We build welding cells for people who make big frames: trailer chassis, crane parts, farm machinery. The work turns on a positioner and needs the floor to itself, and an ordinary robot overhead can't get round both ends of it. I want a seven-axis overhead MIG/MAG welding robot that comes with its own C-frame, so we can bolt it down in any hall. We'd sell about 120 a year.

It has to carry 15 kg, centred 60 mm in front of the tool flange (ISO 9409-1-50-4-M6). The wrist centre should reach at least 1.9 m from where the robot hangs, and that hanging face must be at least 2.8 m above the floor. Nothing may stand higher than 4.2 m, the foot gets 1.1 x 0.75 m of floor, and the whole thing must stay under 1.6 t for the customers' lift trucks. No axis slower than 90°/s, the wrist axes 450°/s or better, and it should come back to a point within ±0.2 mm at the wire. If a main axis runs away at full speed with full load, something has to catch it, as ISO 10218-1 asks.

We buy the torch, its 34 mm thick hose package, the wire feeder and the pneumatic torch cleaner, and all of them have to be carried on the machine. The cabinet stands apart and feeds it from 400 V three-phase; the hall has shop air. Expect spatter, grinding dust and halls anywhere from 0 to 40 °C. A fitter must be able to change any motor with the arm still hanging.

---

**Getting round the work from one point**

A six-axis arm alone is too short. With axis 2 set 200 mm out, an upper arm of 630 mm and a forearm of 765 mm on a 196 mm offset, the wrist centre reaches 200 + 630 + 790 = 1,620 mm. The seventh axis has to add reach and also let the arm approach from either end.

A carriage on an overhead rail would do both, but 1.1 m of stroke needs a longer beam over the work and covered guideways in the spatter. I use a swing link instead. It turns about a vertical axis E under the boom and carries axis 1 at its tip, 550 mm out. Reach becomes 2,170 mm, and axes E and 1 can share reducer, motor and centre gear.

**Holding it up from one side**

The mounting face lies 3,110 mm above the floor and the column's front 1,060 mm from axis E. An open section would twist each time axis E accelerates, with up to 2,380 N m about the vertical. So column and boom are one closed box: two 12 mm side plates with 10 mm folded webs and three diaphragms.

I estimate the robot at 350 kg. Stretched away from the column, its moving parts put about 2.4 kN m on axis E. The two rear anchors then share (3.4 kN × 0.975 m + 2.4 kN m) / 0.835 m = 6.8 kN, with the frame's own weight left out. The frame can't stand unanchored, so an adjustable steel prop for under the boom must come with it, which isn't in the model yet. It is to be rated at 15 kN at 3.13 m, above the 10.6 kN that the frame weighs with its equipment, and an M16 screw in the boom pad's middle front thread keeps its head from slipping. It stays until the anchors' resin has set; the mounting plate and the robot go up after that. Six M20 anchors hold the 900 × 604 mm foot, and eight M16 jack screws level it.

**Four main joints with a hole through them**

A motor in line with its joint would push the cables outside, where they snag. I put each motor beside its axis, on a spur pair that drives a hollow cycloidal reducer, and run the harness through the middle. The reducer's own bearings carry the joint.

- Axes E and 1: 8.6 N m motors through 155:1 give 1,133 N m at 85% efficiency. They lift nothing. The stretched arm has about 320 kg m² about axis E, so peak torque brings it to 110°/s in about 0.3 s.
- Axis 2: 12.5 N m through 140:1 gives 1,488 N m. With my mass estimates, the level arm needs 9.81 × (30×0.3 + 45×0.7 + 10×1.1 + 7×1.4 + 15×1.58) = 830 N m.
- Axis 3: 5.3 N m through 133:1 gives 599 N m against about 280 N m.

The harness is clamped on both sides of each joint and twists over a free length. The worst case is axis 2, with 112.5° over 250 mm, or 450° a metre; the encoder cables bear 500. Two acetal liners, one from each end, guard it in each steel tube. At 0 °C a liner on the Ø45 bore shrinks by about 0.09 mm more than the steel, which is all of its press fit, so a 0.3 mm bead also snaps into a groove.

**A slim wrist with its motors left behind**

Motors in the wrist would widen it and send cables through axis 4. All three sit in the elbow, on one plate, and drive three concentric shafts through belts. Mitre gears and a belt in each cheek carry two of the drives on to axes 5 and 6. Each axis ends in a 50:1 strain-wave unit.

The load needs 15 × 9.81 × 0.16 = 24 N m at axes 4 and 5, which are rated at 39 N m. Axis 6 has 21 N m; a load 72 mm off its centre would need 11. The forearm's tilting moment of about 180 N m is shared by the axis 4 unit and a thin bearing 50 mm ahead of it. That bearing sees 3.6 kN and is rated at 18.3 kN.

The shafts turn at about 4,500 rpm. The Ø8 rod, free over 815 mm, would whirl near 1,450 rpm, so two bronze bushes split it into thirds, which lifts that to over 12,000. The tube round it would whirl near 4,100 rpm without the steady bearing in the front of the roll shaft. The aluminium forearm outgrows the 820 mm steel tube by 0.2 mm when both are 22 K warmer. The tube is therefore located at the wrist only and has 0.5 mm free behind.

**Catching a runaway**

Axis E at full speed holds ½ × 320 × 1.92² = 590 J. A rubber buffer of the size that fits, about 7 cm³, would take only a few tens of joules. On axes E, 2 and 3 a steel dog on the reducer case runs in a groove of the casting bolted to its carrier and crushes a buffer of pure aluminium at the groove's end. Windows let the buffer be renewed.

Axis 1 turns 344° between stops, which leaves no room for dog and buffers within a full circle. There a Ø20 pin bends a replaceable steel finger.

**The torch hose and its helpers**

The hose is 34 mm thick and the bore through axis 3 is 22 mm, so it runs outside. It goes from the feeder on the boom's nose, through a hanger on a spring balancer, to the forearm. The cleaner stands on an arm from the column. A phenolic disc, insulating bushes and ceramic pins keep the welding current off the robot.

**Making 120 a year**

The moving housings are hollow and undercut inside. Sand casting with cores suits that at this volume; permanent moulds would not be repaid. They are A356-T6 with 1.5° of draft and 3 to 6 mm of stock on machined faces. The base doesn't swing, so it is ductile iron. The frame is laser-cut and folded S355, welded, then milled and tapped at the boom pad. The wrist's body and head are milled from 6061 because their bearing seats must line up. Both hoods are vacuum-formed ABS.

Gears are hobbed and case-hardened, with the flanks left unground. Each tooth is thinned by 0.12 mm to leave room for warp.

Reducers, motors, strain-wave units, bearings, belts and mitre gears are bought.

**Putting it together and keeping it going**

The frame's diaphragms are welded in through its open back before back and roof close the box; then it is anchored and levelled. The robot is built joint by joint: reducers and motors go into their housings first, and the screws into each main carrier are reached through an opening that a cap, the lid or the mounting plate closes. The harness goes in before the wrist motors.

A main motor comes out with its pinion on four screws. The wrist motors come out on their plate once the belts and pulleys are off, since nothing on those shafts is pressed. The brakes are in the motors, so the arm must be propped before the motor of axis 2 or 3 is removed, and the torch before the wrist motors are. A makeshift prop could slip and drop the arm on the fitter, so a strut that bolts across axis 2 or 3, for 830 and 280 N m, must come with the machine. The upper arm has no threads that could carry one, so its seats on the castings, and a length that suits any angle of the joint, are to be worked out. The model has neither this strut, the boom's prop nor the longer hose package, and all three hold up its release.

**Check against the brief**

- Payload 15 kg: drive torque is enough at every axis. Two things are to be confirmed and tested: the main reducers' tilting capacity, 2.4 kN m at axis E, and the two 6 mm wide belts of axis 5, which each pull 82 / 50 / 0.0172 = 95 N at peak torque.
- Wrist reach 1.9 m: met by the arm, 2.17 m. The free hose, 1.82 m from hanger to torch, keeps programs to a smaller room. Opposite the hanger, which hangs 0.86 m from axis E, a wrist 1.9 m out would be 2.76 m from it, so with the hose on the target is missed there. The package must be longer; its length and the balancer's stroke are to be worked out, and more slack will hang over the work.
- Both ends of the work: not shown. The link carries axis 1 550 mm to either side, but the buyer has yet to name the longest frame, and the way round it must be laid out with the hose on.
- Hanging face 2.8 m: met, 3.11 m.
- Height 4.2 m: met. The gallows post ends at 3.70 m; a torch held straight up reaches 2.26 + 0.45 + 0.79 + 0.49 = 3.99 m.
- Foot: met, 0.90 × 0.60 m of the 1.1 × 0.75 m.
- Any hall: missed on thin floors. The anchors are set 195 mm deep, and a slab no thicker than that can't take them. The thickness they need is to be worked out, and a shallower anchor or a footing for halls that lack it.
- Tool flange, and the bought torch, hose, feeder and cleaner: met. The flange has four M6 on a Ø50 circle and a Ø31.5 pilot; the rest is all carried on the machine.
- 400 V and shop air: two sockets on the robot's base and a hose at the column's foot take them. The cabinet's cables would hang free for nearly 3 m below those sockets, so two rows of six clips, for 27 and 13 mm, hold them to the column's front.
- Mass 1.6 t: met on the estimate of 1.43 t.
- Speed: met. The slowest axis makes 110°/s against 90, and the slowest wrist axis 497°/s against 450; no motor passes 5,000 rpm.
- Repeatability ±0.2 mm: missed by the sum where a point is approached from either side, and still to be tested from one. Gear play is 0.24 mm on a 93 mm radius, divided by 30. That is 0.23 mm at the wire from axis E and 0.18 mm from axis 1, and no weight takes it up on vertical axes. Together that is 0.41 mm, over the whole 0.4 mm band even without the reducers' own play. Grinding the gears wouldn't cure it: a cycloidal reducer can have a minute of arc of its own, and at the wire, 2,170 + 490 = 2,660 mm from axis E, that is 0.00029 × 2,660 = 0.77 mm. Programs must therefore bring axes E and 1 to each point from the same side, so that the same flanks bear every time.
- Runaway: to be tested. I estimate 540 J at half a large buffer's length, so axis E crushes it somewhat further; with their rotors counted, axes 2 and 3 may also go past half. How far, and with what force on the dog's screws and the reducer's bearings, must be worked out first; a buffer that is crushed solid has to grow. On axis 1 the masses above hold ½ × 126 × 3.21² = 650 J, and I put the finger at 900 J; the shoulder and the rotor are still to be added.
- Motor change with the arm hanging: met by the layout on five axes, but missed on axes 2 and 3 until the strut above is worked out and comes with the machine.
- 0 to 40 °C, spatter and dust: to be tested. The motor pockets of the shoulder and the elbow stay open, so their power wires run in closed sleeves.

design.py (build123d, millimetres) builds the pieces and their assembly, and ends with product, the parts list, where each made piece names the folder of its shop programs. Its other words: bodies: what moves as one, the first standing still; joins: how the copies of a body hold; joints: a tree, each at 0 in the pose drawn; stops: copies that meet at the end of a range; couples: gears, screws, belts and cables; cables: drawn only; order: each copy with the way it comes from, and how far; show: about six seconds of the product at work; stands: false if it is held, hung or bolted down; mounted: what a wall, door or bench holds; yearly: how many are made in a year; spec: the ratings, loads, sizes and flows of such a product; drives: what moves each axis; tools: tool points with their payload; harnesses: wires and cables with their ends, holds and runs, cut to length. Part 1 of 5:

FILE: design.py
"""Seven-axis overhead MIG/MAG welding robot on its C-frame."""

import contextlib
import functools
import math
from bisect import bisect
from dataclasses import dataclass
from itertools import accumulate

from build123d import *


# ---------------------------------------------------------------- skeleton
MOUNT_Z = 3110  # mounting face above the floor
BASE_DROP = 212  # mounting face to the link's top face
LINK, LINK_DROP = 550, 326  # axis E to axis 1; link's top face to the shoulder's
SHOULDER_OUT, SHOULDER_DROP = 200, 313  # axis 1 to axis 2
UPPER_ARM = 630
ELBOW_OFFSET = 196
FOREARM = 765  # axis 3 to the wrist centre
FLANGE = 100  # wrist centre to the tool flange
# Axis 2 counts from the upper arm hanging, and axis 3 from the forearm square to it, with the offset outward: the arm is parked bent over backward
POSE = {"E": 107, "1": 37, "2": 132, "3": -182.5, "4": 63, "5": 52, "6": 20}
# The controller's limits
RANGE = {"E": (-135, 135), "1": (-170, 170), "2": (-90, 135), "3": (-210, 80), "4": (-180, 180), "5": (-135, 135), "6": (-300, 300)}
OVERRUN = 2  # from those limits to the hard stops of the main axes
TRAVEL = {axis: (low - OVERRUN, high + OVERRUN) if axis in "E123" else (low, high) for axis, (low, high) in RANGE.items()}
SPEED = {"E": 110, "1": 184, "2": 184, "3": 177, "4": 497, "5": 542, "6": 528}

AT_BASE = Pos(0, 0, MOUNT_Z)
AT_LINK = AT_BASE * Pos(0, 0, -BASE_DROP) * Rot(0, 0, 180 + POSE["E"])
AT_SHOULDER = AT_LINK * Pos(LINK, 0, -LINK_DROP) * Rot(0, 0, POSE["1"])
AT_ARM = AT_SHOULDER * Pos(SHOULDER_OUT, 0, -SHOULDER_DROP) * Rot(0, 90 - POSE["2"], 0)
AT_ELBOW = AT_ARM * Pos(UPPER_ARM, 0, 0) * Rot(0, -90 - POSE["3"], 0)
AT_FOREARM = AT_ELBOW * Pos(0, 0, -ELBOW_OFFSET) * Rot(POSE["4"], 0, 0)
AT_WRIST = AT_FOREARM * Pos(FOREARM, 0, 0)
AT_HEAD = AT_WRIST * Rot(0, POSE["5"], 0)
AT_TOOL = AT_HEAD * Pos(FLANGE, 0, 0) * Rot(0, 90, 0) * Rot(0, 0, POSE["6"])

DRAFT = 1.5  # of the sand castings
TAPER = math.tan(math.radians(DRAFT))
RIDGE = math.tan(math.radians(1))
STOCK = 3  # on cast faces that are machined; twice that along the parting
PRINT = 45  # length of a core print
EDGE_BREAK = 0.5  # on cut edges that a hand meets
UP = (Align.CENTER, Align.CENTER, Align.MIN)
DOWN = (Align.CENTER, Align.CENTER, Align.MAX)


# ---------------------------------------------------------------- drawing aids
def polar(r, angle, about=(0, 0)):
    return about[0] + r * math.cos(math.radians(angle)), about[1] + r * math.sin(math.radians(angle))


def ring(d, count, first=0.0, about=(0, 0)):
    """Points on a pitch circle."""
    return [polar(d / 2, first + 360 * k / count, about) for k in range(count)]


def grid(xs, ys):
    return [(x, y) for x in xs for y in ys]


def facing(normal, origin=(0, 0, 0), x=None):
    """A work plane that looks along normal."""
    return Plane(origin, x_dir=x or ((0, 1, 0) if abs(normal[0]) > 0.9 else (1, 0, 0)), z_dir=normal)


def side(y):
    """The plane of a side view (x, z) at y."""
    return Plane.XZ.offset(-y)


def contour(circles, inset=0.0):
    """The face inside a band laid anticlockwise round circles (x, y, r); a negative r is a hollow, 0 a sharp corner."""
    discs = [(Vector(x, y), r - inset) for x, y, r in circles]
    normals, edges = [], []
    for (a, p), (b, q) in zip(discs, discs[1:] + discs[:1]):
        normals.append(math.degrees(math.atan2((b - a).Y, (b - a).X) - math.acos((p - q) / (b - a).length)))
    for k, (centre, r) in enumerate(discs):
        arrive, leave, (following, q) = normals[k - 1], normals[k], discs[(k + 1) % len(discs)]
        turn = (leave - arrive) % 360 if r > 0 else -((arrive - leave) % 360)
        if r:
            edges.append(Edge.make_three_point_arc(*(centre + Vector(polar(r, arrive + turn * t)) for t in (0, 0.5, 1))))
        edges.append(Edge.make_line(centre + Vector(polar(r, leave)), following + Vector(polar(q, leave))))
    return Face(Wire(edges))


def oblong(x0, x1, y0, y1, r=0):
    """Circles for the contour of a rectangle with round corners."""
    return [(x0 + r, y0 + r, r), (x1 - r, y0 + r, r), (x1 - r, y1 - r, r), (x0 + r, y1 - r, r)]


def polygon(points):
    return Face(Wire.make_polygon(points))


def prism(face, z0, z1, plane=Plane.XY):
    return Solid.extrude(plane.offset(z0) * face, plane.z_dir * (z1 - z0))


def rod(d, z0, z1, plane=Plane.XY, at=(0, 0)):
    return plane * Solid.make_cylinder(d / 2, abs(z1 - z0), Plane((*at, min(z0, z1))))


def half_section(profile):
    """The face inside points (r, z); a third number breaks that corner: a chamfer, or if negative a round."""
    edges, ends = [], []
    for k, (r, z, *size) in enumerate(profile):
        corner = Vector(r, z)
        back, on = ((Vector(*near[:2]) - corner).normalized() for near in (profile[k - 1], profile[(k + 1) % len(profile)]))
        half, size = math.radians(back.get_angle(on)) / 2, sum(size)
        leg = size if size >= 0 else -size / math.tan(half)
        ends.append((corner + back * leg, corner + on * leg))
        if size > 0:
            edges.append(Edge.make_line(*ends[-1]))
        elif size < 0:
            edges.append(Edge.make_three_point_arc(ends[-1][0], corner + (back + on).normalized() * (size - size / math.sin(half)), ends[-1][1]))
    return Face(Wire(edges + [Edge.make_line(a[1], b[0]) for a, b in zip(ends, ends[1:] + ends[:1])]))


def spun(profile, plane=Plane.XY):
    """The profile revolved about the plane's normal."""
    return plane * Solid.revolve(Plane.XZ * half_section(profile), 360, Axis.Z)


def sleeve(bore, d, z0, z1, edge=0):
    """The profile of a plain ring."""
    return [(bore / 2, z0, edge if bore else 0), (d / 2, z0, edge), (d / 2, z1, edge), (bore / 2, z1, edge if bore else 0)]


def pillow(circles, y, edge, start=0.0, inset=0.0):
    """A side outline drawn out from the parting to y, with draft and a rounded edge."""
    block = Solid.make_loft([side(v) * contour(circles, inset + TAPER * abs(v - start)).outer_wire() for v in (start, y)], ruled=True)
    return block.fillet(edge, block.faces().sort_by(Axis.Y)[0 if y < start else -1].edges()) if edge else block


def cushion(circles, y, edge):
    """A pillow to both sides of the parting."""
    return pillow(circles, y, edge) + pillow(circles, -y, edge)


def below(solid, point, normal):
    """What is left of the solid behind a plane."""
    return solid.split(Plane(point, z_dir=normal), Keep.BOTTOM)


def gable(solid, point, normal):
    """Cuts the solid off at a plane that falls away by a degree to both sides of the parting."""
    for hand in (1, -1):
        solid = below(solid, point, Vector(normal) + Vector(0, hand * RIDGE, 0))
    return solid


def rim(solid, normal):
    """The edges of the flat face that looks along normal."""
    return max(solid.faces().filter_by(GeomType.PLANE), key=lambda f: f.normal_at().dot(Vector(normal))).edges()


def oval(x, z, y, power):
    """A superellipse across X with half axes z and y, drafted from the parting y = 0. power: 2 an ellipse, 6 nearly square."""
    edges = []
    for high in (-y, y):
        lean, turns = 2 * TAPER * abs(high), [k * math.pi / 400 for k in range(401)]
        rise = [abs(math.sin(t)) ** (2 / power) if 0 < k < 400 else 0 for k, t in enumerate(turns)]
        fine = [Vector(x, high * r, (z - lean * r) * math.copysign(abs(math.cos(t)) ** (2 / power), math.cos(t))) for t, r in zip(turns, rise)]
        run = [0, *accumulate((b - a).length for a, b in zip(fine, fine[1:]))]
        spots = [(bisect(run, s := run[-1] * k / 28) - 1, s) for k in range(1, 28)]
        points = [fine[0], *(fine[i] + (fine[i + 1] - fine[i]) * ((s - run[i]) / (run[i + 1] - run[i])) for i, s in spots), fine[-1]]
        ways = [Vector(0, way * high, -lean).normalized() * (run[-1] / 28) for way in (1, -1)]
        edges.append(Edge.make_spline(points, ways, parameters=list(range(29)), scale=False))
    return Wire(edges)


def flowing(section, rows, count=22):
    """A smooth loft along X through the section at each row of sizes, eased so that it never overshoots them."""
    rates = [[(v - u) / (b[0] - a[0]) for u, v in zip(a, b)] for a, b in zip(rows, rows[1:])]
    slopes = [rates[0], *([2 * p * q / (p + q) if p * q > 0 else 0 for p, q in zip(a, b)] for a, b in zip(rates, rates[1:])), rates[-1]]
    wires = []
    for i in range(count):
        x = rows[0][0] + (rows[-1][0] - rows[0][0]) * i / (count - 1)
        k = min(bisect([r[0] for r in rows], x), len(rows) - 1) - 1
        h = rows[k + 1][0] - rows[k][0]
        t = (x - rows[k][0]) / h
        r = [(1 + 2 * t) * (1 - t) ** 2 * a + t * (1 - t) ** 2 * h * p + t * t * (3 - 2 * t) * b + t * t * (t - 1) * h * q
             for a, b, p, q in zip(rows[k], rows[k + 1], slopes[k], slopes[k + 1])]
        wires.append(section(x, *r[1:]))
    return Solid.make_loft(wires)


# ---------------------------------------------------------------- machined features
PITCH = {3: 0.5, 4: 0.7, 5: 0.8, 6: 1, 8: 1.25, 10: 1.5, 12: 1.75, 16: 2, 20: 2.5}
CLEAR = {3: 3.4, 4: 4.5, 5: 5.5, 6: 6.6, 8: 9, 10: 11, 12: 13.5, 16: 17.5, 20: 22}
SUNK_HEAD = 2.24  # ISO 10642, times the thread
DRILL_POINT = 140
PRESS, BOND, SLIDE = 0.02, 0.03, 0.02  # interference of a pressed bearing ring; play of one that is set in retaining compound, and of one that floats


@dataclass
class Bore:
    """A round seat or face from top down to floor. With cored, the blank has only stock on its wall and on its floor outside that diameter."""
    d: float
    top: float
    floor: float
    at: tuple = (0, 0)
    cored: float = 0
    mouth: float = None  # where its lead-in lies
    lead: float = 0.8
    bored: bool = False  # finished with a boring head

    def rooms(self):
        r = self.d / 2
        wall = [(r, self.top)] if self.mouth is None else [(r, self.mouth - self.lead), (r + self.lead, self.mouth), (r + self.lead, max(self.top, self.mouth) + 0.1)]
        return [Pos(*self.at) * spun([(0, self.floor), (r, self.floor), *wall, (0, wall[-1][1])])]


def bearing_seat(d, *levels, press=PRESS, **more):
    return Bore(d - press, *levels, bored=d <= 100, **more)


class BackFace(Bore):
    """A seat on the far side of a wall, cut through the hole in it."""


class Chamfer(Bore):
    """Breaks the rim of a faced boss; it runs out at floor, clear of the cast skin."""

    def rooms(self):
        r, run = self.d / 2 - EDGE_BREAK, self.top - self.floor
        return [Pos(*self.at) * spun([(r + run, self.floor), (r + run, self.top + run), (r - run, self.top + run)])]


@dataclass
class Pocket:
    """A face milled from top down to floor."""
    face: Face
    top: float
    floor: float
    cutter: float = 20
    skimmed: bool = False  # only its wall has stock

    def rooms(self):
        return [prism(self.face, self.floor, self.top)]


@dataclass
class Groove:
    """An arc of radius r with round ends, milled anticlockwise between two angles."""
    r: float
    ends: tuple
    width: float
    top: float
    floor: float
    at: tuple = (0, 0)

    @property
    def face(self):
        (start, end), half = self.ends, self.width / 2
        walls = [[polar(r, angle, self.at) for angle in (start, (start + end) / 2, end)] for r in (self.r - half, self.r + half)]
        caps = [[polar(half, angle + way * turn, polar(self.r, angle, self.at)) for turn in (0, 90, 180)] for angle, way in ((start, -1), (end, 1))]
        return Face(Wire([Edge.make_three_point_arc(*arc) for arc in walls + caps]))

    def rooms(self):
        return [prism(self.face, self.floor, self.top)]


@dataclass
class Holes:
    """Drilled holes; depth is that of the full diameter, the thread or the reamed length."""
    points: list
    top: float
    d: float
    depth: float
    pitch: float = 0
    reamed: bool = False
    sunk: float = 0
    point: float = DRILL_POINT

    @property
    def drill(self):
        return round(self.d - 0.2, 1) if self.reamed else self.d - self.pitch

    @property
    def drill_depth(self):
        return self.depth + 2 * self.pitch + 0.5 * self.reamed

    def rooms(self):
        r, core = self.d / 2, self.drill / 2
        mouth = [(r, r - self.sunk / 2), (self.sunk / 2, 0)] if self.sunk else [(r, 0)]
        step = [(core, -self.depth), (r, -self.depth)] if core < r else []
        hole = spun([(0, -self.drill_depth - core / math.tan(math.radians(self.point / 2))), (core, -self.drill_depth), *step, *mouth, (0, 0)])
        return [Pos(x, y, self.top) * hole for x, y in self.points]


def tapped(points, top, m, depth):
    return Holes(points, top, m, depth, PITCH[m])


def through(points, top, m, depth, sunk=False):
    """Clearance holes for screws of size m."""
    return Holes(points, top, CLEAR[m], depth + 0.5, sunk=SUNK_HEAD * m * sunk)


def counterbored(points, top, m, depth, seat):
    return [*(Bore(HEAD[m] + 1.5, top, seat, at) for at in points), through(points, seat, m, depth - (top - seat))]


def zero_mark(point, normal):
    """Each joint has one on both its links. With the axis at zero they lie in line, and a two-pin mastering gauge enters them"""
    return Plane(point, z_dir=normal), [Holes([(0, 0)], 2, 3, 4.5)]


def grease_port(plane, depth):
    """The thread for a plug, and the way on from it."""
    return plane, [Holes([(0, 0)], 0, 10, 10, pitch=1), Holes([(0, 0)], 0, 6, depth)]


def machine(work):
    """Cuts each (plane, features) out of the part being built."""
    for plane, features in work:
        for feature in features:
            add([plane * room for room in feature.rooms()], mode=Mode.SUBTRACT)


def turned(profile, work=()):
    with BuildPart() as piece:
        with BuildSketch(Plane.XZ):
            add(half_section(profile))
        revolve(axis=Axis.Z)
        machine(work)
    return piece.part


def plate(face, thickness, work=(), broken=()):
    """broken: the sides, TOP or UNDER, on which the outline's edge is broken."""
    with BuildPart() as piece:
        extrude(face, amount=thickness, dir=(0, 0, 1))
        for plane in broken:
            chamfer(piece.faces().sort_by(Axis(plane.origin, plane.z_dir))[-1].outer_wire().edges(), EDGE_BREAK)
        machine(work)
    return piece.part


def pierced(face, *groups):
    """The face with round holes, given as (diameter, points)."""
    return Face(face.outer_wire(), [*face.inner_wires(), *(Pos(*at) * Wire.make_circle(d / 2) for d, points in groups for at in points)])


def disc(d, at=(0, 0)):
    return Face(Pos(*at) * Wire.make_circle(d / 2))


def behind(plane):
    """The same plane seen from its other side; x stays."""
    return Plane(plane.origin, plane.x_dir, -plane.z_dir)


TOP, UNDER = Plane.XY, behind(Plane.XY)

# ---------------------------------------------------------------- standard parts
HEAD = {3: 5.5, 4: 7, 5: 8.5, 6: 10, 8: 13, 10: 16, 12: 18, 16: 24, 20: 30}  # cap heads, and hexagons from M8
HEX_KEY = {3: 2.5, 4: 3, 5: 4, 6: 5, 8: 6, 10: 8, 12: 10, 16: 14}
BUTTON = {4: 7.6, 5: 9.5, 6: 10.5}
STANDARD = {"Cap screw": "ISO4762", "Button screw": "ISO7380", "Sunk screw": "ISO10642", "Set screw": "ISO4026", "Hex bolt": "ISO4017", "Stud": "ROD",
            "Nut": "ISO4032", "Dome nut": "DIN1587", "Washer": "ISO7089", "Dowel": "ISO2338"}


def hexagon(flats, z0, z1):
    return prism(polygon(ring(flats / math.cos(math.pi / 6), 6)), z0, z1)


def make_screw(kind, m, length):
    r, lead = m / 2, min(0.12 * m, 0.6)
    head, key = {"Cap screw": ([(r, 0), (HEAD[m] / 2, 0), (HEAD[m] / 2, m, m / 12)], HEX_KEY.get(m)),
                 "Button screw": ([(r, 0), (BUTTON.get(m, m) / 2, 0), (BUTTON.get(m, m) / 2, 0.1 * m), (0.78 * m, 0.33 * m), (0.42 * m, 0.55 * m)], 0.6 * m),
                 "Sunk screw": ([(r, r - SUNK_HEAD * r), (SUNK_HEAD * r, 0)], 0.6 * m),
                 "Set screw": ([(r, 0)], r)}.get(kind, ([(r, 0)], 0))
    top = head[-1][1]
    with BuildPart() as screw:
        add(spun([(0, -length), (r, -length, lead), *head, (0, top)]))
        if key:
            add(hexagon(key, top - 0.42 * m, top), mode=Mode.SUBTRACT)
        if kind == "Hex bolt":
            add(hexagon(HEAD[m], 0, 0.625 * m))
    return screw.part


NUT_H, WASHER = {16: 14.8, 20: 18}, {5: (5.3, 10, 1), 8: (8.4, 16, 1.6), 10: (10.5, 20, 2), 12: (13, 24, 2.5), 16: (17, 30, 3), 20: (21, 37, 3)}


def make_nut(m):
    with BuildPart() as nut:
        add(hexagon(HEAD[m], 0, NUT_H[m]))
        add(spun(sleeve(m, 1.17 * HEAD[m], 0, NUT_H[m], 0.06 * m)), mode=Mode.INTERSECT)
    return nut.part


def make_dome_nut():
    with BuildPart() as nut:
        add(hexagon(HEAD[16], 0, 12.8))
        add(spun([(0, 0), (11.4, 0), (11.4, 32, -11), (0, 32)]))
        add(rod(16, 0, 19.2), mode=Mode.SUBTRACT)
    return nut.part


LOCK_WASHER = (5.3, 10, 0.6)  # DIN 6798 for M5, pressed flat


def make_washer(bore, d, thickness):
    return turned(sleeve(bore, d, 0, thickness))


# bore, outside, width, name as sold
BEARINGS = {"678": (8, 12, 3.5, "miniature ball bearing 678-2RS, sealed, 8 x 12 x 3.5"), "688": (8, 16, 5, "BEARING 688"), "698": (8, 19, 6, "BEARING 698"), "608": (8, 22, 7, "BEARING 608"),
            "6803": (17, 26, 5, "BEARING 6803"), "6903": (17, 30, 7, "BEARING 6903"), "6906": (30, 47, 9, "ball bearing 6906, 30 x 47 x 9"),
            "6806": (30, 42, 7, "thin section bearing 30 x 42 x 7, radial, sealed, 2.9 kN"), "6808": (40, 52, 7, "thin section bearing 40 x 52 x 7, radial, 3.4 kN"),
            "6810": (50, 65, 7, "thin section bearing 50 x 65 x 7, radial, 6.1 kN"), "6812": (60, 78, 10, "thin section bearing 60 x 78 x 10, radial, 11.4 kN"),
            "08008": (80, 96, 8, "thin section bearing 80 x 96 x 8, four-point, sealed, 7.7 kN"), "6820": (100, 125, 13, "thin section bearing 100 x 125 x 13, radial, sealed, 18.3 kN")}


def make_bearing_ring(size, inner):
    bore, d, width, _ = BEARINGS[size]
    race = (bore + (d - bore) / 3) / 2 + 0.04 * (not inner)
    rim_r, half = (bore if inner else d) / 2, width / 4 + 0.04 * (not inner)
    balls = [(race, width / 2 - half), (race + 2, width / 2 - half), (race + 2, width / 2 + half), (race, width / 2 + half)] * (size == "6906")
    return turned([(rim_r, 0), (race, 0), *balls, (race, width), (rim_r, width)][::1 if inner else -1])


SEALS = {"Nose seal": (110, 130, 8), "Tube seal": (18, 28, 7), "Cross shaft seal": (8, 15, 3)}  # of the wrist axes: shaft, seat, width


def make_shaft_seal(bore, d, width):
    """Its open side looks up, toward the grease."""
    r, out, wall = bore / 2, d / 2, min(2, (d - bore) / 6)
    lip, edge = r + 1.3 * wall, wall / 4
    return turned([(r + 0.75 * wall, 0), (out, 0, edge), (out, width, edge), (out - wall, width), (out - wall, wall), (lip, wall), (lip, width - edge), (r + 0.8 * wall, width - edge), (r, 0.7 * width)])


O_RING_CORD = 2.5


def make_o_ring(bore):
    with BuildPart() as seal:
        Torus((bore + O_RING_CORD) / 2, O_RING_CORD / 2)
    return seal.part


def make_key(width, length):
    """DIN 6885 A, lying along x on z = 0."""
    with BuildPart() as key:
        with BuildSketch():
            SlotOverall(length, width)
        extrude(amount=width)
    return key.part


def keyseat(length, width, at=0):
    return contour([(at - (length - width) / 2, 0, width / 2), (at + (length - width) / 2, 0, width / 2)])


DOWEL_D, DOWEL_L = 8, 20


def make_dowel(d, length):
    return turned(sleeve(0, d, 0, length, d / 10))


DIAMOND_LAND, DIAMOND_PLAY = 0.125, 0.04  # a diamond pin's lands, times its diameter, and the play of its head: it takes up 0.14 each way
PIN_COLLAR_D, PIN_COLLAR_H = 11, 2  # of the one that hangs in the mounting plate, where the base's flange shuts it in


def make_diamond_pin(d, length, head, collar=False):
    """The second pin of a pair, or the one beside a pilot. Its shank is pressed in; its head bears on two lands along x, and gives along y"""
    r, tight, land, shank = (d - DIAMOND_PLAY) / 2, (d + PRESS / 2) / 2, DIAMOND_LAND * d / 2, length - head
    flanks = [(d / 2, land), (0, land + d / 2 * math.tan(math.radians(30))), (-d / 2, land)]
    with BuildPart() as pin:
        add(spun([(0, 0), (tight, 0, d / 10), (tight, shank), (r, shank), (r, length, d / 10), (0, length)]))
        with BuildSketch(Plane.XY.offset(shank)):
            Circle(d)
            Polygon(*flanks, *((-x, -y) for x, y in flanks), align=None, mode=Mode.SUBTRACT)
        extrude(amount=head, mode=Mode.SUBTRACT)
        if collar:
            add(rod(PIN_COLLAR_D, shank - PIN_COLLAR_H, shank - 0.1))
    return pin.part


def make_grease_plug():
    with BuildPart() as plug:
        add(spun(sleeve(0, 10, -8, 0, 0.5)))
        add(hexagon(5, -4, 0), mode=Mode.SUBTRACT)
    return plug.part


def make_hole_plug(d):
    shank = d / 2 + 0.25
    return turned([(0, -2.5), (shank, -2.5, 0.5), (shank, 0), (d / 2 + 2, 0), (d / 2 + 2, 2, -1.8), (0, 2)])


def make_grommet(d, wall):
    """A lip lies on each side of the wall."""
    r = d / 2
    return turned([(r - 2, -wall - 2, -1.8), (r + 2, -wall - 2, 1.5), (r + 2, -wall), (r, -wall), (r, 0), (r + 3, 0), (r + 3, 2), (r - 2, 2, -1.8)])


def standoff_floor(m, length):
    return max(length - 2 * m, 1)


def make_standoff(m, length):
    with BuildPart() as post:
        add(hexagon(m + 3, 0, length))
        add(rod(m, -m - 3, 0))
        add(rod(m, standoff_floor(m, length), length), mode=Mode.SUBTRACT)
    return post.part


CLIP_BAND, CLIP_LEG = 2.3, 1.8
TALL_POST = 90  # it holds a clip far from the cable tube, which gives the harness its length to twist in


def clip_eye(d):
    """The middle of a P-clip's loop, from its screw."""
    return d / 2 + 8, 0, d / 2 + CLIP_BAND


def make_p_clip(d):
    x, _, z = clip_eye(d)
    with BuildPart() as clip:
        extrude(contour([(0, 0, 6), (x, -6, 0), (x, 6, 0)]), amount=CLIP_LEG, dir=(0, 0, 1))
        add(rod(d + 2 * CLIP_BAND - 0.2, -7, 7, Plane.XZ, (x, z)))
        add(rod(d, -7, 7, Plane.XZ, (x, z)), mode=Mode.SUBTRACT)
        Hole(5.3 / 2)
    return clip.part


# ---------------------------------------------------------------- servo motors: flange face on z = 0, shaft up
@dataclass(frozen=True)
class Motor:
    rating: str
    torque: float
    amps: float
    kg: float
    square: int
    length: int
    pilot: int
    pcd: int
    screw: int
    flange: int
    shaft: int
    shaft_end: int
    key: tuple  # DIN 6885: width, length, height of its middle, radii of its floor and of the hub's keyway

    @property
    def holes(self):
        return ring(self.pcd, 4, 45)

    @property
    def stator_end(self):
        return -self.length + 0.6 * self.square

    @property
    def brake_end(self):
        return -self.length + 0.25 * self.square

    @property
    def sockets(self):
        """Mouth and way out of the power and the encoder socket: angled on the large motors, straight on the small."""
        if self.square < 100:
            return [((0, y, -self.length - 10), (0, 0, -1)) for y in (-12, 12)]
        return [((self.square / 2 + 15, y, self.brake_end + 34), (0, 0, 1)) for y in (-17, 17)]


KEY_W, KEY_L, KEYWAY_TO = 6, 28, 12.3
MAIN_KEY = (KEY_W, KEY_L, 26, 6, KEYWAY_TO)
MOTORS = {"Turn motor": Motor("2.2 kW, 8.6 N m", 8.6, 5, 8, 120, 214, 110, 130, 8, 12, 19, 45, MAIN_KEY),
          "Shoulder motor": Motor("3 kW, 12.5 N m", 12.5, 7, 10, 120, 245, 110, 130, 8, 12, 19, 45, MAIN_KEY),
          "Elbow motor": Motor("1.4 kW, 5.3 N m", 5.3, 3.5, 5, 100, 180, 80, 100, 6, 10, 19, 45, MAIN_KEY),
          "Wrist motor": Motor("0.5 kW, 1.3 N m, long shaft, tapped flange", 1.3, 1.5, 1.7, 60, 130, 50, 70, 5, 8, 14, 55, (5, 32, 32, 4, 9.3))}
WRIST_MOTOR = MOTORS["Wrist motor"]
MOTOR_PILOT, MOTOR_RECESS = 3, 5  # between them an O-ring is squeezed by a fifth
MOTOR_COLLAR, SHAFT_THREAD = 6, 19  # the shaft's shoulder; depth of the M6 in its end
KEY_SIDE = facing((1, 0, 0), x=(0, 0, 1))


def motor_outline(motor, grow=0):
    """A square with its corners cut back for the screws."""
    a = motor.square / 2 - 1 + grow
    b = (motor.pcd / 2 - HEAD[motor.screw] / 2 - 2 + grow) * math.sqrt(2) - a
    return polygon([(a, -b), (a, b), (b, a), (-b, a), (-a, b), (-a, -b), (-b, -a), (b, -a)])


def make_motor_stator(motor):
    half, hole = motor.square / 2, motor.screw if motor is WRIST_MOTOR else CLEAR[motor.screw]
    with BuildPart() as stator:
        extrude(pierced(contour(oblong(-half, half, -half, half, motor.square / 10)), (hole, motor.holes)), amount=motor.flange, dir=(0, 0, -1))
        extrude(motor_outline(motor), amount=-motor.stator_end, dir=(0, 0, -1))
        add(spun([(0, 0), (motor.pilot / 2 - 0.02, 0), (motor.pilot / 2 - 0.02, MOTOR_PILOT, 0.5), (0, MOTOR_PILOT)]))
        add(rod(half + 1, motor.stator_end + 6, -motor.flange), mode=Mode.SUBTRACT)
        Hole(motor.shaft / 2 + 3.04)
    return stator.part


def make_motor_rotor(motor):
    r, journal, magnets = motor.shaft / 2, motor.shaft / 2 + 3, motor.square / 4
    back, front, tail = motor.stator_end + 6.1, -motor.flange - 0.1, motor.brake_end - 5
    width, length, middle, floor, _ = motor.key
    with BuildPart() as rotor:
        add(spun([(0, tail), (journal, tail), (journal, back), (magnets, back), (magnets, front), (journal, front), (journal, MOTOR_COLLAR), (r, MOTOR_COLLAR),
                  (r, motor.shaft_end, 0.5), (0, motor.shaft_end)]))
        add(prism(keyseat(length, width, middle), floor, r, KEY_SIDE), mode=Mode.SUBTRACT)
        if motor.square >= 100:
            add(rod(6, motor.shaft_end - SHAFT_THREAD, motor.shaft_end), mode=Mode.SUBTRACT)
    return rotor.part


def make_motor_brake(motor):
    with BuildPart() as brake:
        add(prism(motor_outline(motor, -0.5), motor.brake_end, motor.stator_end))
        Hole(motor.shaft / 2 + 3.2)
        for (x, y, z), way in motor.sockets:
            if way[2] > 0:
                add(spun([(0, z - 30), (11, z - 30, -8), (11, z), (0, z)], Plane((x, y, 0))))
                add(rod(18, x - 24, x, Plane.YZ, (y, z - 17)))
    return brake.part


def make_motor_encoder(motor):
    with BuildPart() as encoder:
        add(prism(motor_outline(motor, 0.5), -motor.length + 3, motor.brake_end))
        add(spun(sleeve(0, 0.6 * motor.square, -motor.length, -motor.length + 6, 1)))
        add(rod(motor.square / 2, motor.brake_end - 7, motor.brake_end), mode=Mode.SUBTRACT)
        for (x, y, z), way in motor.sockets:
            if way[2] < 0:
                add(rod(14, z, z + 14, at=(x, y)))
    return encoder.part


# ---------------------------------------------------------------- spur gears
MODULE, PRESSURE_ANGLE, PINION_TEETH = 1.5, 20, 24
BACKLASH = 0.12  # off each tooth: the flanks run as hardened, not ground, and have room to warp; 0.3 minutes of arc at the axis


def tip_d(teeth):
    return MODULE * (teeth + 2)


def toothed(teeth):
    """An involute wheel's outline, with a tooth on +x."""
    pitch = MODULE * teeth / 2
    base, tip, root = pitch * math.cos(math.radians(PRESSURE_ANGLE)), pitch + 1.1 * MODULE, pitch - 1.25 * MODULE
    foot, edges = max(base, root), []

    def half(r):
        involute = [math.tan(a) - a for a in (math.acos(base / pitch), math.acos(base / r))]
        return math.degrees((math.pi * MODULE / 2 - BACKLASH) / (2 * pitch) + involute[0] - involute[1])

    for k in range(teeth):
        middle = 360 * k / teeth
        for hand in (1, -1):
            edges.append(Edge.make_three_point_arc(*(polar(r, middle + hand * half(r)) for r in (foot, pitch, tip))))
            if foot > root:
                edges.append(Edge.make_line(*(polar(r, middle + hand * half(foot)) for r in (root, foot))))
        edges.append(Edge.make_line(polar(tip, middle - half(tip)), polar(tip, middle + half(tip))))
        edges.append(Edge.make_line(polar(root, middle + half(foot)), polar(root, middle + 360 / teeth - half(foot))))
    return Wire(edges)


def gear(profile, teeth, z0, z1, work=(), keyway=None):
    with BuildPart() as wheel:
        add(turned(profile, work))
        add(prism(Face(Wire.make_circle(tip_d(teeth) / 2 + 2), [toothed(teeth)]), z0, z1), mode=Mode.SUBTRACT)
        if keyway:
            Box(keyway[1], keyway[0], 400, align=(Align.MIN, Align.CENTER, Align.CENTER), mode=Mode.SUBTRACT)
    return wheel.part


# ---------------------------------------------------------------- hard stops of axes E, 2 and 3
# A steel dog on the reducer's case runs in a groove of the driven link. An overrun crushes a buffer of pure aluminium between the dog and the groove's end:
# the large one takes 540 J at 21 to 53 kN, the small one 135 J at 12 to 30 kN. A window at each end of the groove lets it be renewed from under the cover
@dataclass(frozen=True)
class Dog:
    r: int
    angle: float
    screws: float  # from there to its two screws, and to its ends
    half: float
    width: int
    height: int
    buffer: str
    shoulder: int  # of its screws

    @property
    def holes(self):
        return [polar(self.r, hand * self.screws) for hand in (1, -1)]

    @property
    def reach(self):
        """The angle to the centre of the groove's round end, when a buffer touches it."""
        d, length, *_ = BUFFERS[self.buffer]
        chord = length - math.sqrt((self.width / 2 + STOP_ROOM) ** 2 - (d / 2 - BUFFER_NOSE) ** 2)
        return self.half + 2 * math.degrees(math.asin(chord / (2 * self.r)))

    @property
    def ends(self):
        """The seats of the buffers, which point at that centre."""
        level = self.height - BUFFERS[self.buffer][0] / 2
        return [Plane((*polar(self.r, hand * self.half), level), (0, 0, 1), polar(1, hand * (90 + (self.half + self.reach) / 2))) for hand in (1, -1)]


BUFFERS, BUFFER_NOSE = {"Large buffer": (16, 34, 4, 4.5), "Small buffer": (12, 16, 3, 3.5)}, 2  # diameter and length, and those of the spigot
STOP_ROOM, STOP_WINDOW, DOG_SEAT = 1, 26, 12
DOG_PLAY = 0.1  # round the screws' shoulders, which fit the case: it takes up the scatter of their distance, and a blow shifts the dog onto both
# ISO 7379: thread and its length, head's diameter and height, neck's diameter and length
SHOULDER_L, SHOULDER_RELIEF, SHOULDER_SCREWS = 20, 2, {10: (8, 13, 16, 7, 6.25, 2.8), 8: (6, 11, 13, 5.5, 4.58, 2.6)}
DOG_THREAD = (SHOULDER_L - DOG_SEAT + 0.5, 23)  # its depths in the case, under the fitted shoulder


def dog_face(dog):
    face = pierced(disc(2 * dog.r + dog.width), (2 * dog.r - dog.width, [(0, 0)])).rotate(Axis.Z, 180)
    for end in dog.ends:
        face = face.split(end, Keep.BOTTOM)
    return face


def dog_work(dog):
    head = SHOULDER_SCREWS[dog.shoulder][2] + 0.5
    return [(TOP, [*(Bore(head, dog.height, DOG_SEAT, at) for at in dog.holes), Holes(dog.holes, DOG_SEAT, dog.shoulder + DOG_PLAY, DOG_SEAT + 0.5, reamed=True)])]


def dog_jig(dog):
    *_, spigot, depth = BUFFERS[dog.buffer]
    return [(end, [Holes([(0, 0)], 0, spigot, depth + 0.3, reamed=True, point=118)]) for end in dog.ends]


def make_stop_dog(dog):
    return plate(dog_face(dog), dog.height, dog_work(dog) + dog_jig(dog))


def buffer_profile(name):
    d, length, spigot, depth = BUFFERS[name]
    return [(0, -depth), ((spigot + PRESS) / 2, -depth, 0.4), ((spigot + PRESS) / 2, 0), (d / 2, 0), (d / 2, length, BUFFER_NOSE), (0, length)]


def make_buffer(name):
    return turned(buffer_profile(name))


def make_shoulder_screw(d):
    m, thread, head, height, neck, neck_length = SHOULDER_SCREWS[d]
    with BuildPart() as screw:
        with Locations((0, 0, SHOULDER_L + height)):
            Cylinder(head / 2, height, align=DOWN)
        chamfer(screw.edges().group_by(Axis.Z)[-1], 0.04 * head)
        with BuildSketch(Plane.XY.offset(SHOULDER_L + height)):
            RegularPolygon(d / 4, 6, major_radius=False)
        extrude(amount=-0.6 * height, mode=Mode.SUBTRACT)
        with Locations((0, 0, SHOULDER_L)):
            Cylinder(0.47 * d, SHOULDER_RELIEF, align=DOWN)
        Cylinder(d / 2, SHOULDER_L - SHOULDER_RELIEF, align=UP)
        chamfer(screw.edges().group_by(Axis.Z)[0], 0.03 * d)
        Cylinder(neck / 2, neck_length, align=DOWN)
        with Locations((0, 0, -neck_length)):
            Cylinder(m / 2, thread - neck_length, align=DOWN)
        chamfer(screw.edges().group_by(Axis.Z)[0], 0.6 * PITCH[m])
    return screw.part


# ---------------------------------------------------------------- main gearboxes
# z = 0 is the case's seat in the housing, z runs toward the driven link, and the motor stands on +x. Only the ring of axis 1 shows
@dataclass(frozen=True)
class Gearbox:
    rated: int
    ratio: int
    kg: float
    d: int
    case: int  # height of the case
    pcd: int
    count: int
    grip: int  # under the case screws
    spigot: int
    carrier: int
    face: int  # of the carrier
    out_pcd: int
    out_screw: int
    wall: int  # of the driven link, under the carrier screws
    tube: int
    bearing: str
    seal: tuple
    teeth: int  # of the centre gear
    dog: Dog

    @property
    def offset(self):
        return MODULE * (self.teeth + PINION_TEETH) / 2

    @property
    def open_pinion(self):
        """Whether the pinion's room can be milled from the reducer's side."""
        return 2 * self.offset + PINION_ROOM < self.spigot

    @property
    def case_holes(self):
        return ring(self.pcd, self.count, 180 / self.count)

    @property
    def out_holes(self):
        return ring(self.out_pcd, 12, 15)

    @property
    def dowel(self):
        return 0, self.out_pcd / 2

    @property
    def dog_holes(self):
        return [polar(self.dog.r, self.dog.angle + hand * self.dog.screws) for hand in (1, -1)]

    @property
    def tube_holes(self):
        return ring(self.tube + 18, 3)

    @property
    def gear_holes(self):
        return ring(self.tube + 30, 6)


LARGE = Gearbox(1500, 30, 38, 310, 46, 291, 16, 35, 270, 240, 58, 190, 12, 20, 50, "6812", (50, 72, 8), 124, Dog(136, 213.75, 11.25, 18, 20, 22, "Large buffer", 10))  # axes E and 1
MIDDLE = Gearbox(1500, 35, 21, 240, 45, 221, 16, 35, 200, 176, 57, 140, 10, 20, 40, "6810", (40, 52, 7), 96, Dog(104, 11.25, 11.25, 20, 20, 22, "Large buffer", 10))  # axis 2
SMALL = Gearbox(600, 42, 9.5, 184, 36, 166, 8, 25, 146, 130, 46, 92, 8, 16, 30, "6808", (30, 42, 7), 76, Dog(78, 225, 6, 15.5, 16, 18, "Small buffer", 8))  # axis 3
GEARBOXES = {"Large": LARGE, "Middle": MIDDLE, "Small": SMALL}
SPIGOT_H, CHAMBER_FLOOR, MOTOR_SEAT, GEAR_TOP, GEAR_W = 8, -42, -65, -20, 18
PAD_MARGIN, PAD_BACK = 8, CHAMBER_FLOOR - 1  # of the cast pad under a motor
SWING_EXTENSION = 60  # the swing motor hangs that much lower, in the keel
PINION_L, PINION_W, PINION_HUB = 46, 20, 29.5
PINION_ROOM, PINION_ROOF = 43, -11  # milled round the pinion and over its screw
PINION_JOURNAL, PINION_COLLAR = 30 + PRESS / 2, 32  # of the long pinion
SWING_BEARING_Z = -76
SWING_JOURNAL_Z = SWING_BEARING_Z - MOTOR_SEAT + SWING_EXTENSION  # the same, from the motor's flange
END_FLOAT = 0.5  # beside the bearing rings that locate nothing
STOP_PIN, STOP_PIN_AT = (20, 40), (-LARGE.dog.r, 0)  # of axis 1; it ends level with the carrier
PINION_WASHER = (6.4, 24, 2)
TUBE_FLANGE, TUBE_WALL, TUBE_END = 5, 2.5, MOTOR_SEAT - 6
LINER_WALL, LINER_LIP, LINER_PRESS = 1.5, 5, 0.09
BEAD, BEAD_LEAD, BEAD_L, BEAD_SLOPE = 0.3, 1.5, 2, 0.5  # on each liner's nose; it holds the liner when the cold takes its press fit
BEAD_GROOVE, BEAD_PLAY = 0.4, 0.3  # both beads snap into one groove in the middle of the tube
PLAY, PILOT_PLAY = 0.02, 0.07  # a side, on small pilots and on those of the main reducers


def make_reducer_case(box):
    r, spigot, bore = box.d / 2, box.spigot / 2 - PILOT_PLAY, box.carrier / 2 + 0.03
    groove = [(spigot, -6), (spigot - 2, -6), (spigot - 2, -2.7), (spigot, -2.7)]
    stop_holes = [*(Bore(box.dog.shoulder, box.case, box.case - DOG_THREAD[0], at) for at in box.dog_holes), Holes(box.dog_holes, box.case, SHOULDER_SCREWS[box.dog.shoulder][0], DOG_THREAD[1]),
                  *[Bore(STOP_PIN[0], box.case, box.face - STOP_PIN[1], STOP_PIN_AT)] * (box is LARGE)]
    pin_ring = [(bore, box.case - 10), (bore - 8, box.case - 10), (bore - 8, 4), (bore, 4)]
    return turned([(bore, -SPIGOT_H), (spigot, -SPIGOT_H, 0.8), *groove, (spigot, 0), (r, 0, 0.5), (r, box.case, 0.5), (bore, box.case), *pin_ring],
                  [(TOP, [*counterbored(box.case_holes, box.case, 8, box.case, box.grip), *stop_holes])])


def make_reducer_carrier(box):
    r, pilot, tube = box.carrier / 2 - PLAY, box.carrier / 2 - PILOT_PLAY, box.tube / 2
    waist = [(r, 3.95), (r - 8, 3.95), (r - 8, box.case - 9.95), (r, box.case - 9.95)]
    inside = [(tube + 15.2, box.face), (tube + 15.2, box.face - TUBE_FLANGE), (tube + PLAY, box.face - TUBE_FLANGE, 1), (tube + PLAY, 26), (tube + 5.04, 26),
              (tube + 5.04, 15.05), (tube + 10.1, 15.05), (tube + 10.1, 4.95), (tube + 5.04, 4.95), (tube + 5.04, -SPIGOT_H)]
    return turned([(r, -SPIGOT_H), *waist, (r, box.case), (pilot, box.case + 2), (pilot, box.face, 0.8), *inside],
                  [(TOP, [Holes(box.out_holes, box.face, box.out_screw, 2 * box.out_screw), Holes([box.dowel], box.face, DOWEL_D, DOWEL_L / 2),
                          Holes(box.tube_holes, box.face - TUBE_FLANGE, 4, 9)])])


def make_reducer_input(box):
    r, end = box.tube / 2 + 5, CHAMBER_FLOOR - BEARINGS[box.bearing][2]
    journal = [(r - BOND / 2, end, 0.5), (r - BOND / 2, CHAMBER_FLOOR + END_FLOAT), (r, CHAMBER_FLOOR + 2)]  # a slide fit, bonded in its bearing
    return turned([(r - 4, end), *journal, (r, GEAR_TOP), (r + 15, GEAR_TOP), (r + 15, -10), (r, -10), (r, 5), (r + 5, 5), (r + 5, 15), (r, 15), (r, 25), (r - 4, 25)],
                  [(TOP, [Holes(box.gear_holes, -10, 5, 10)])])


def centre_gear_profile(box):
    r, tip, back = box.tube / 2 + 5 + PLAY, tip_d(box.teeth) / 2, GEAR_TOP - GEAR_W
    return [(r, CHAMBER_FLOOR + END_FLOAT, 0.3), (r + 1.9, CHAMBER_FLOOR + END_FLOAT), (r + 3, back), (tip, back), (tip, GEAR_TOP), (r, GEAR_TOP, 0.5)]


def centre_gear_work(box):
    return [(UNDER, [through(box.gear_holes, GEAR_W - GEAR_TOP, 5, GEAR_W, sunk=True)])]


def make_centre_gear(box):
    return gear(centre_gear_profile(box), box.teeth, GEAR_TOP - GEAR_W, GEAR_TOP, centre_gear_work(box))


def pinion_profile(extension=0):
    bore, hub, tip, end = 19 / 2 + 0.01, PINION_HUB / 2, tip_d(PINION_TEETH) / 2, PINION_L + extension
    journal, collar, shoulder = PINION_JOURNAL / 2, PINION_COLLAR / 2, SWING_JOURNAL_Z + BEARINGS["6906"][2]
    steps = [(hub, SWING_JOURNAL_Z - 2), (journal, SWING_JOURNAL_Z - 1), (journal, shoulder), (collar, shoulder)] if extension else []
    return [(bore, MOTOR_COLLAR, 0.5), (hub, MOTOR_COLLAR, 0.5), *steps, (collar if extension else hub, end - PINION_W, -1), (tip, end - PINION_W), (tip, end), (bore, end, 0.5)]


def make_pinion(extension=0):
    end = PINION_L + extension
    return gear(pinion_profile(extension), PINION_TEETH, end - PINION_W, end, keyway=(KEY_W, KEYWAY_TO))


def cable_tube_profile(box):
    r, seat = box.tube / 2, box.face - TUBE_FLANGE
    bore, middle, half, ramp = r - TUBE_WALL, (TUBE_END + box.face) / 2, END_FLOAT + BEAD_L + BEAD_PLAY, BEAD_GROOVE / BEAD_SLOPE
    groove = [(bore, middle + half + ramp), (bore + BEAD_GROOVE, middle + half), (bore + BEAD_GROOVE, middle - half), (bore, middle - half - ramp)]
    return [(bore, TUBE_END, 0.5), (r - 0.8, TUBE_END), (r, TUBE_END + 2), (r, seat), (r + 15, seat), (r + 15, box.face, 0.5), (bore, box.face, 0.5), *groove]


def cable_tube_work(box):
    return [(TOP, [through(box.tube_holes, box.face, 4, TUBE_FLANGE, sunk=True)])]


def make_cable_tube(box):
    """Its flange is bedded in sealant, and the shaft seal runs on its free end."""
    return turned(cable_tube_profile(box), cable_tube_work(box))


def liner_profile(box):
    bore, end = box.tube / 2 - TUBE_WALL, (TUBE_END - box.face) / 2 + END_FLOAT
    r, out, lip = bore - LINER_WALL, bore + LINER_PRESS / 2, bore + LINER_LIP
    bead = [(bore - 0.1, end), (out + BEAD, end + BEAD_LEAD), (out + BEAD, end + BEAD_L), (out, end + BEAD_L + BEAD / BEAD_SLOPE)]
    return [(r, end, 0.3), *bead, (out, 0), (lip, 0), (lip, LINER_LIP, -1), (r, LINER_LIP, -4.5)]


def make_tube_liner(box):
    """One from each end lines the cable tube; the harness turns in it and leaves over its bell mouth."""
    return turned(liner_profile(box))


def gear_core(box, plane, recess=0):
    """The cored gear chamber with its print; recess: how deep the case lies in the housing."""
    r, wheel, hole = box.spigot / 2 - STOCK, tip_d(box.teeth) / 2, box.tube / 2
    mouth = [(r, STOCK), (box.d / 2 - 2, STOCK), (box.d / 2 - 2, recess), (box.d / 2 - 4, recess + PRINT)] if recess else [(r, PRINT + 5)]
    core = spun([(0, -75), (hole, -75), (hole, CHAMBER_FLOOR), (wheel + 5, CHAMBER_FLOOR, -3), (wheel + 6, -34), (r, -12), *mouth, (0, mouth[-1][1])], plane)
    return core if recess else gable(core, plane.offset(PRINT).origin, plane.z_dir)


def pinion_core(box, plane, drop=0):
    return rod(PINION_ROOM - 2 * STOCK, MOTOR_SEAT - drop - 10, PINION_ROOF - STOCK, plane, (box.offset, 0))


def gear_walls(box, plane, motor, drop=0):
    """The metal round a gear chamber and under its motor, which the rooms of a casting leave standing."""
    wheel, back, half = tip_d(box.teeth) / 2, MOTOR_SEAT - STOCK, motor.square / 2 + PAD_MARGIN
    return [spun([(0, back + 12), (wheel + 12, back + 12, -10), (wheel + 20, -40), (box.pcd / 2, -28), (box.d / 2 + 25, -28), (box.d / 2 + 25, 60), (0, 60)], plane),
            spun(sleeve(0, box.seal[1] + 22, back + 1, -40, -3), plane),
            rod(68, back - drop + 5, -5, plane, (box.offset, 0)),
            prism(contour(oblong(box.offset - half, box.offset + half, -half, half, 20)), back - drop, PAD_BACK - drop, plane)]


def gear_seats(box, plane, recess=0, face_d=0):
    """Machining from the reducer's side: case seat, pilot, bearing, the relief under its inner ring, and seal, all in line."""
    _, bearing, width, _ = BEARINGS[box.bearing]
    shoulder, seal_top = CHAMBER_FLOOR - width, CHAMBER_FLOOR - width - 1
    wall = [Bore(box.d + 2, recess + STOCK, STOCK + 1, cored=box.d - 8, mouth=recess, lead=EDGE_BREAK)] if recess else []
    pinion = [Bore(PINION_ROOM, -SPIGOT_H - 1, MOTOR_SEAT - 4, (box.offset, 0), cored=PINION_ROOM - 2 * STOCK)] if box.open_pinion else []
    return plane, [*wall, Bore(face_d or box.d + 2, 2 * STOCK, 0, cored=box.spigot - 2 * STOCK),
                   Bore(box.spigot, 0, -SPIGOT_H - 1, cored=box.spigot - 2 * STOCK, mouth=0),
                   bearing_seat(bearing, CHAMBER_FLOOR + 1, shoulder, mouth=CHAMBER_FLOOR, lead=0.5), Bore(bearing - 3, shoulder, seal_top),
                   Bore(box.seal[1], seal_top, seal_top - box.seal[2], mouth=seal_top, lead=0.5),
                   Bore(box.tube + 6, seal_top - box.seal[2], MOTOR_SEAT - 4),
                   *pinion, tapped(box.case_holes, 0, 8, 17.5)]


def grease_ports(box):
    """Filler and outlet in the chamber's floor, clear of the motor and the clips."""
    return [polar(tip_d(box.teeth) / 2 - 12, hand * (135 if box is MIDDLE else 105)) for hand in (1, -1)]


def motor_seats(box, plane, motor, drop=0):
    """Machining from the motor's side."""
    seat, at, half, cored = drop - MOTOR_SEAT, (box.offset, 0), motor.square / 2 + 9, PINION_ROOM - 2 * STOCK
    room = [] if box.open_pinion else [Bore(PINION_ROOM, seat - MOTOR_RECESS, -PINION_ROOF, at, cored=cored)]
    return behind(plane), [Bore(motor.pilot, seat + 2 * STOCK, seat - MOTOR_RECESS, at, cored=cored, mouth=seat, lead=0.5),
                           Pocket(contour(oblong(box.offset - half, box.offset + half, -half, half, 32)), seat + 2 * STOCK, seat, cutter=63),
                           *room, tapped(ring(motor.pcd, 4, 45, at), seat, motor.screw, 15.5)]

def stop_groove(box, axis, lip, zero, way=1):
    """The dog's track in the driven link and its windows, from the reducer's side. zero: how the case is clocked there with the axis at zero; way: its sense of turning."""
    dog, roof = box.dog, -box.case - box.dog.height - STOP_ROOM
    (low, high), window = sorted(-(dog.angle + zero + way * end) for end in TRAVEL[axis]), math.degrees(STOP_WINDOW / dog.r)
    low, high, width = low - dog.reach, high + dog.reach, dog.width + 2 * STOP_ROOM
    return [Groove(dog.r, (low, high), width, -lip, roof), *(Groove(dog.r, ends, width - 0.6, roof, -box.face - box.wall - STOCK - 6) for ends in ((low, low + window), (high - window, high)))]


def carrier_seats(box, plane, lip, room_d):
    """Machining of the driven link: the pilot from the reducer's side, whose lip lies at that z, and the washers' seat from the other."""
    back = -box.face - box.wall
    return [(behind(plane), [Bore(box.carrier, -lip, -box.face, cored=box.tube, mouth=-lip), Bore(box.tube + 16, -box.face, back - STOCK - 1, cored=box.tube),
                             through(box.out_holes, -box.face, box.out_screw, box.wall + STOCK), Holes([(0, -box.dowel[1])], -box.face, DOWEL_D, 11, reamed=True)]),
            (plane, [Bore(room_d, STOCK + 1 - back, -back, cored=box.tube)])]


def carrier_core(box, plane, lip):
    """Cores the pilot and the cable hole of the driven link."""
    r, hole = box.carrier / 2 - STOCK, box.tube / 2 + 2
    return spun([(0, lip - PRINT - 5), (r - 2, lip - PRINT - 5), (r, lip - 6), (r, box.face - STOCK), (hole, box.face - STOCK), (hole, box.face + box.wall + 8), (0, box.face + box.wall + 8)], plane)


# ---------------------------------------------------------------- outer shapes
# Base: origin in the mounting face, x toward the column
BASE_FLANGE_D, BASE_D, BASE_H = 470, 335, 204
BASE_BOX_X = 252  # face of the socket box
BASE_FLAT = 173  # the flat that carries the rating plate
BASE_BLOCKS = [(oblong(0, BASE_BOX_X, -116, 116, 7), 196), (oblong(-66, 76, -BASE_FLAT, BASE_FLAT, 12), 182)]  # plan, height


@functools.cache
def base_skin():
    r, body = BASE_FLANGE_D / 2, BASE_D / 2
    with BuildPart() as skin:
        with BuildSketch(Plane.XZ) as half:
            Polygon((0, 0), (0, -BASE_H), (body - 1, -BASE_H), (body + 3, -50), (r - 1, -24), (r, 0), align=None)
            fillet(half.vertices().filter_by_position(Axis.Y, -60, -10), 7)
        revolve(axis=Axis.Z)
        for plan, height in BASE_BLOCKS:
            block = Solid.make_loft([Pos(0, 0, -z) * contour(plan, TAPER * z).outer_wire() for z in (0, height)], ruled=True)
            add(block.fillet(3, rim(block, (0, 0, -1))))
    return skin.part


# Swing link: origin on axis E in its top face, x toward axis 1
LINK_PLAN = [(0, 0, 172), (LINK, 0, 158)]
LINK_TOP, LINK_SLOPE = -8, 13  # its back at axis E, and the fall in degrees
LINK_BELLY, BELLY_SLOPE = -163, 9
LINK_TOP_D, LINK_WAIST_R, LINK_FOOT_D, LINK_FOOT = 338, 162, 304, -277  # the foot lies over the axis 1 ring
LINK_TIP, LINK_PAD_Z = LINK + 163, -220  # seat of the stop pad
KEEL_PLAN = oblong(-210, 456, -85, 85, 16)
KEEL_BACK, KEEL_TOP, KEEL_FOOT, KEEL_KNEE, KEEL_RISE = -209, -104, -233, 20, 12  # the seam rises behind the knee, degrees
BACK_NORMAL = (math.sin(math.radians(LINK_SLOPE)), 0, math.cos(math.radians(LINK_SLOPE)))
BELLY_NORMAL = (-math.sin(math.radians(BELLY_SLOPE)), 0, -math.cos(math.radians(BELLY_SLOPE)))
KEEL_SEAMS = [((KEEL_KNEE, 0, KEEL_FOOT), (-math.sin(math.radians(rise)), 0, -math.cos(math.radians(rise)))) for rise in (0, KEEL_RISE)]


def link_beam(wall=0):
    """The sloping beam, or the room in it."""
    beam = gable(gable(prism(contour(LINK_PLAN, wall), -400, 100), (0, 0, LINK_TOP - wall), BACK_NORMAL), (0, 0, LINK_BELLY + wall), BELLY_NORMAL)
    for normal, r in ((BACK_NORMAL, 24), (BELLY_NORMAL, 46)):
        slopes = [face for face in beam.faces().filter_by(GeomType.PLANE) if face.normal_at().dot(Vector(normal)) > 0.99]
        beam = beam.fillet(r - wall, [edge for face in slopes for edge in face.edges() if abs(edge.center().Y) > 1])
    return beam


@functools.cache
def link_skin():
    keel = prism(contour(KEEL_PLAN), KEEL_FOOT - 10, KEEL_TOP + 10)
    for point, normal in (((0, 0, KEEL_TOP), (0, 0, 1)), ((KEEL_BACK, 0, 0), (-1, 0, 0)), *KEEL_SEAMS):
        keel = gable(keel, point, normal)
    with BuildPart() as skin:
        add(gable(link_beam(), (0, 0, 2), (0, 0, 1)))
        add(gable(rod(LINK_TOP_D, -90, 10), (0, 0, 2 * STOCK), (0, 0, 1)))
        add(spun([(0, -190), (0, LINK_FOOT), (LINK_FOOT_D / 2, LINK_FOOT), (LINK_WAIST_R, -258, -6), (LINK_WAIST_R, -235, -30), (154, -190)], Plane((LINK, 0, 0))))
        add(keel)
        add(cushion(oblong(LINK + 130, LINK_TIP + STOCK, LINK_PAD_Z - 39, LINK_PAD_Z + 39, 6), 38, 3))
    return skin.part


# Link hood: flat facets, each a point and its outward normal (both sides alike)
HOOD_ENDS = [((KEEL_BACK, 0, -202), (-1, RIDGE, -0.05)), ((170, 0, -259.5), (0.6, RIDGE, -0.8))]  # these two are screwed on
HOOD_FACETS = [((0, 86, KEEL_FOOT), (0, 1, -0.05)), *HOOD_ENDS, ((KEEL_BACK, 76, KEEL_FOOT), (-1, 1, -0.07)),
               ((-20, 0, -398), (-0.1, 0, -1)),
               ((-100, 84, -336), (0, 0.82, -0.57)), ((30, 84, -326), (0.37, 0.71, -0.6))]
HOOD_WALL, HOOD_EDGE = 2.5, 7


def hood_shape(wall=0):
    shape = Solid.make_box(650, 300, 280, Plane((-300, -150, -450)))
    for (x, y, z), (a, b, c) in HOOD_FACETS:
        for hand in (1, -1) if b else (1,):
            normal = Vector(a, hand * b, c).normalized()
            shape = below(shape, Vector(x, hand * y, z) - normal * HOOD_EDGE, normal)
    return shape.offset_3d([], HOOD_EDGE - wall)


# Shoulder: origin on axis 1 in its top face, x toward axis 2, the upper arm at -y
AXIS_2 = (SHOULDER_OUT, -SHOULDER_DROP)
SHOULDER_BACK = [(-188, -166, 34), (-165, -430, -220), (*AXIS_2, 136)]
SHOULDER_SIDE = [*SHOULDER_BACK, (96, -258, 216), (-192, -60, 30)]
SHOULDER_PANEL = [*SHOULDER_BACK, (140, -232, 124), (-191, -120, 30)]  # raised flank below the ledge
SHOULDER_NEAR, SHOULDER_FAR, SHOULDER_BOSS = -103, 112, -124
SHOULDER_FLARE = [(-70, 250, 131), (-96, 204, 129.5), (-106, 160, 128.7), (-115, 139, 128), (SHOULDER_BOSS, 129, 127)]  # y, run-out, radius
FLARE_WAY = 132  # the boss runs out toward axis 1
SHOULDER_PAD = (-57, -137)


@functools.cache
def shoulder_skin():
    with BuildPart() as skin:
        add(pillow(SHOULDER_SIDE, SHOULDER_FAR, 24))
        add(pillow(SHOULDER_SIDE, SHOULDER_NEAR + 9, 18))
        add(pillow(SHOULDER_PANEL, SHOULDER_NEAR, 22, inset=1))
        loft([side(y) * Pos(*AXIS_2) * Rot(0, 0, FLARE_WAY) * Face(Wire([Edge.make_ellipse(out, r, start_angle=-90, end_angle=90), Edge.make_circle(r, start_angle=90, end_angle=270)]))
              for y, out, r in SHOULDER_FLARE])
        add(spun([(0, 0), (0, -66), (88, -66), (155, -22), (155, 0)]))
        add(spun([(0, 0), (58, 0), (50, 16), (0, 16)], facing((0, -1, 0), (SHOULDER_PAD[0], SHOULDER_NEAR + 13, SHOULDER_PAD[1]))))
    return skin.part


# Upper arm: origin on axis 2, x toward axis 3
ARM_PARTING = -140
# x, half width, inner face, flank's edge, crown, half width of the crown
ARM_ROWS = [(0, 119, -127, -203, -212, 92), (125, 111, -127, -200, -212, 84), (200, 104, -123, -182, -200, 58),
            (280, 99, -114, -166, -186, 46), (450, 94, -105, -156, -176, 44), (UPPER_ARM, 89, -103, -156, -165, 68)]
ARM_HUBS = {"2": (0, 122, -126, -214), "3": (UPPER_ARM, 92, -100, -168)}  # x, radius, inner and outer face
ARM_TIP = UPPER_ARM + 98  # machined flat
ARM_NOSE = [(UPPER_ARM + 20, -70, 8), (ARM_TIP - 4, -32, 8), (ARM_TIP - 4, 32, 8), (UPPER_ARM + 20, 70, 8)]


def arm_section(x, half, inner, flank, crown, flat):
    """Flat toward the shoulder; outside, two sloping flanks rise to a flat crown."""
    top = [(inner - 11, half - 12, 11), (ARM_PARTING, half, 0), (flank + 14, half - 14 - TAPER * (ARM_PARTING - flank), 14), (crown + 16, flat, 16)]
    return Plane.YZ.offset(x) * contour(top + [(y, -z, r) for y, z, r in reversed(top)]).outer_wire()


@functools.cache
def arm_skin():
    with BuildPart() as skin:
        add(flowing(arm_section, ARM_ROWS))
        for x, r, inner, outer in ARM_HUBS.values():
            hub = spun([(0, -inner), (r - 1, -inner), (r, 1 - ARM_PARTING), (r - 2, -outer), (0, -outer)])
            add(facing((0, -1, 0), (x, 0, 0)) * hub.fillet(13, rim(hub, (0, 0, 1))))
        add(pillow(ARM_NOSE, -163, 5, ARM_PARTING) + pillow(ARM_NOSE, -106, 5, ARM_PARTING))
    return skin.part


# Elbow: origin on axis 3, x along the forearm
ELBOW_HALF, ELBOW_BARREL, NOSE_D, NOSE_X = 97, 101, 176, 222
ELBOW_BACK = -ELBOW_OFFSET - 96
ELBOW_SIDE = [(0, 0, ELBOW_BARREL), (-113, -3, -10), (-172, -15, 20), (-225, -300, 20), (-40, -300, 20), (-130, -80, 240)]
SEAM_TILT, SEAM_END = 18, -186  # the hood's seat: its slope, and where it meets the barrel
ELBOW_SEAM = facing((-math.cos(math.radians(SEAM_TILT)), 0, math.sin(math.radians(SEAM_TILT))), (-153, 0, -ELBOW_OFFSET))
ELBOW_LUG = [(70, -150, 10), (NOSE_X - 2, -150, 10), (NOSE_X - 2, -72, 10), (70, -48, 10)]
LUG_HALF = 30
AXIS_4 = facing((1, 0, 0), (0, 0, -ELBOW_OFFSET))


def elbow_box(wall=0):
    """The housing behind the nose, rounded along its back, or the room in it."""
    half, back = ELBOW_HALF - wall, ELBOW_BACK + wall
    trough = contour([(-20, back, 0), (ELBOW_HALF - 60, ELBOW_BACK + 65, 64 - wall), (half + 4, 200, 0), (-20, 200, 0)])
    box = pillow(ELBOW_SIDE, half, 10 - wall / 2, inset=wall) & prism(trough, -300, 200, Plane.YZ)
    return box + box.mirror(Plane.XZ)
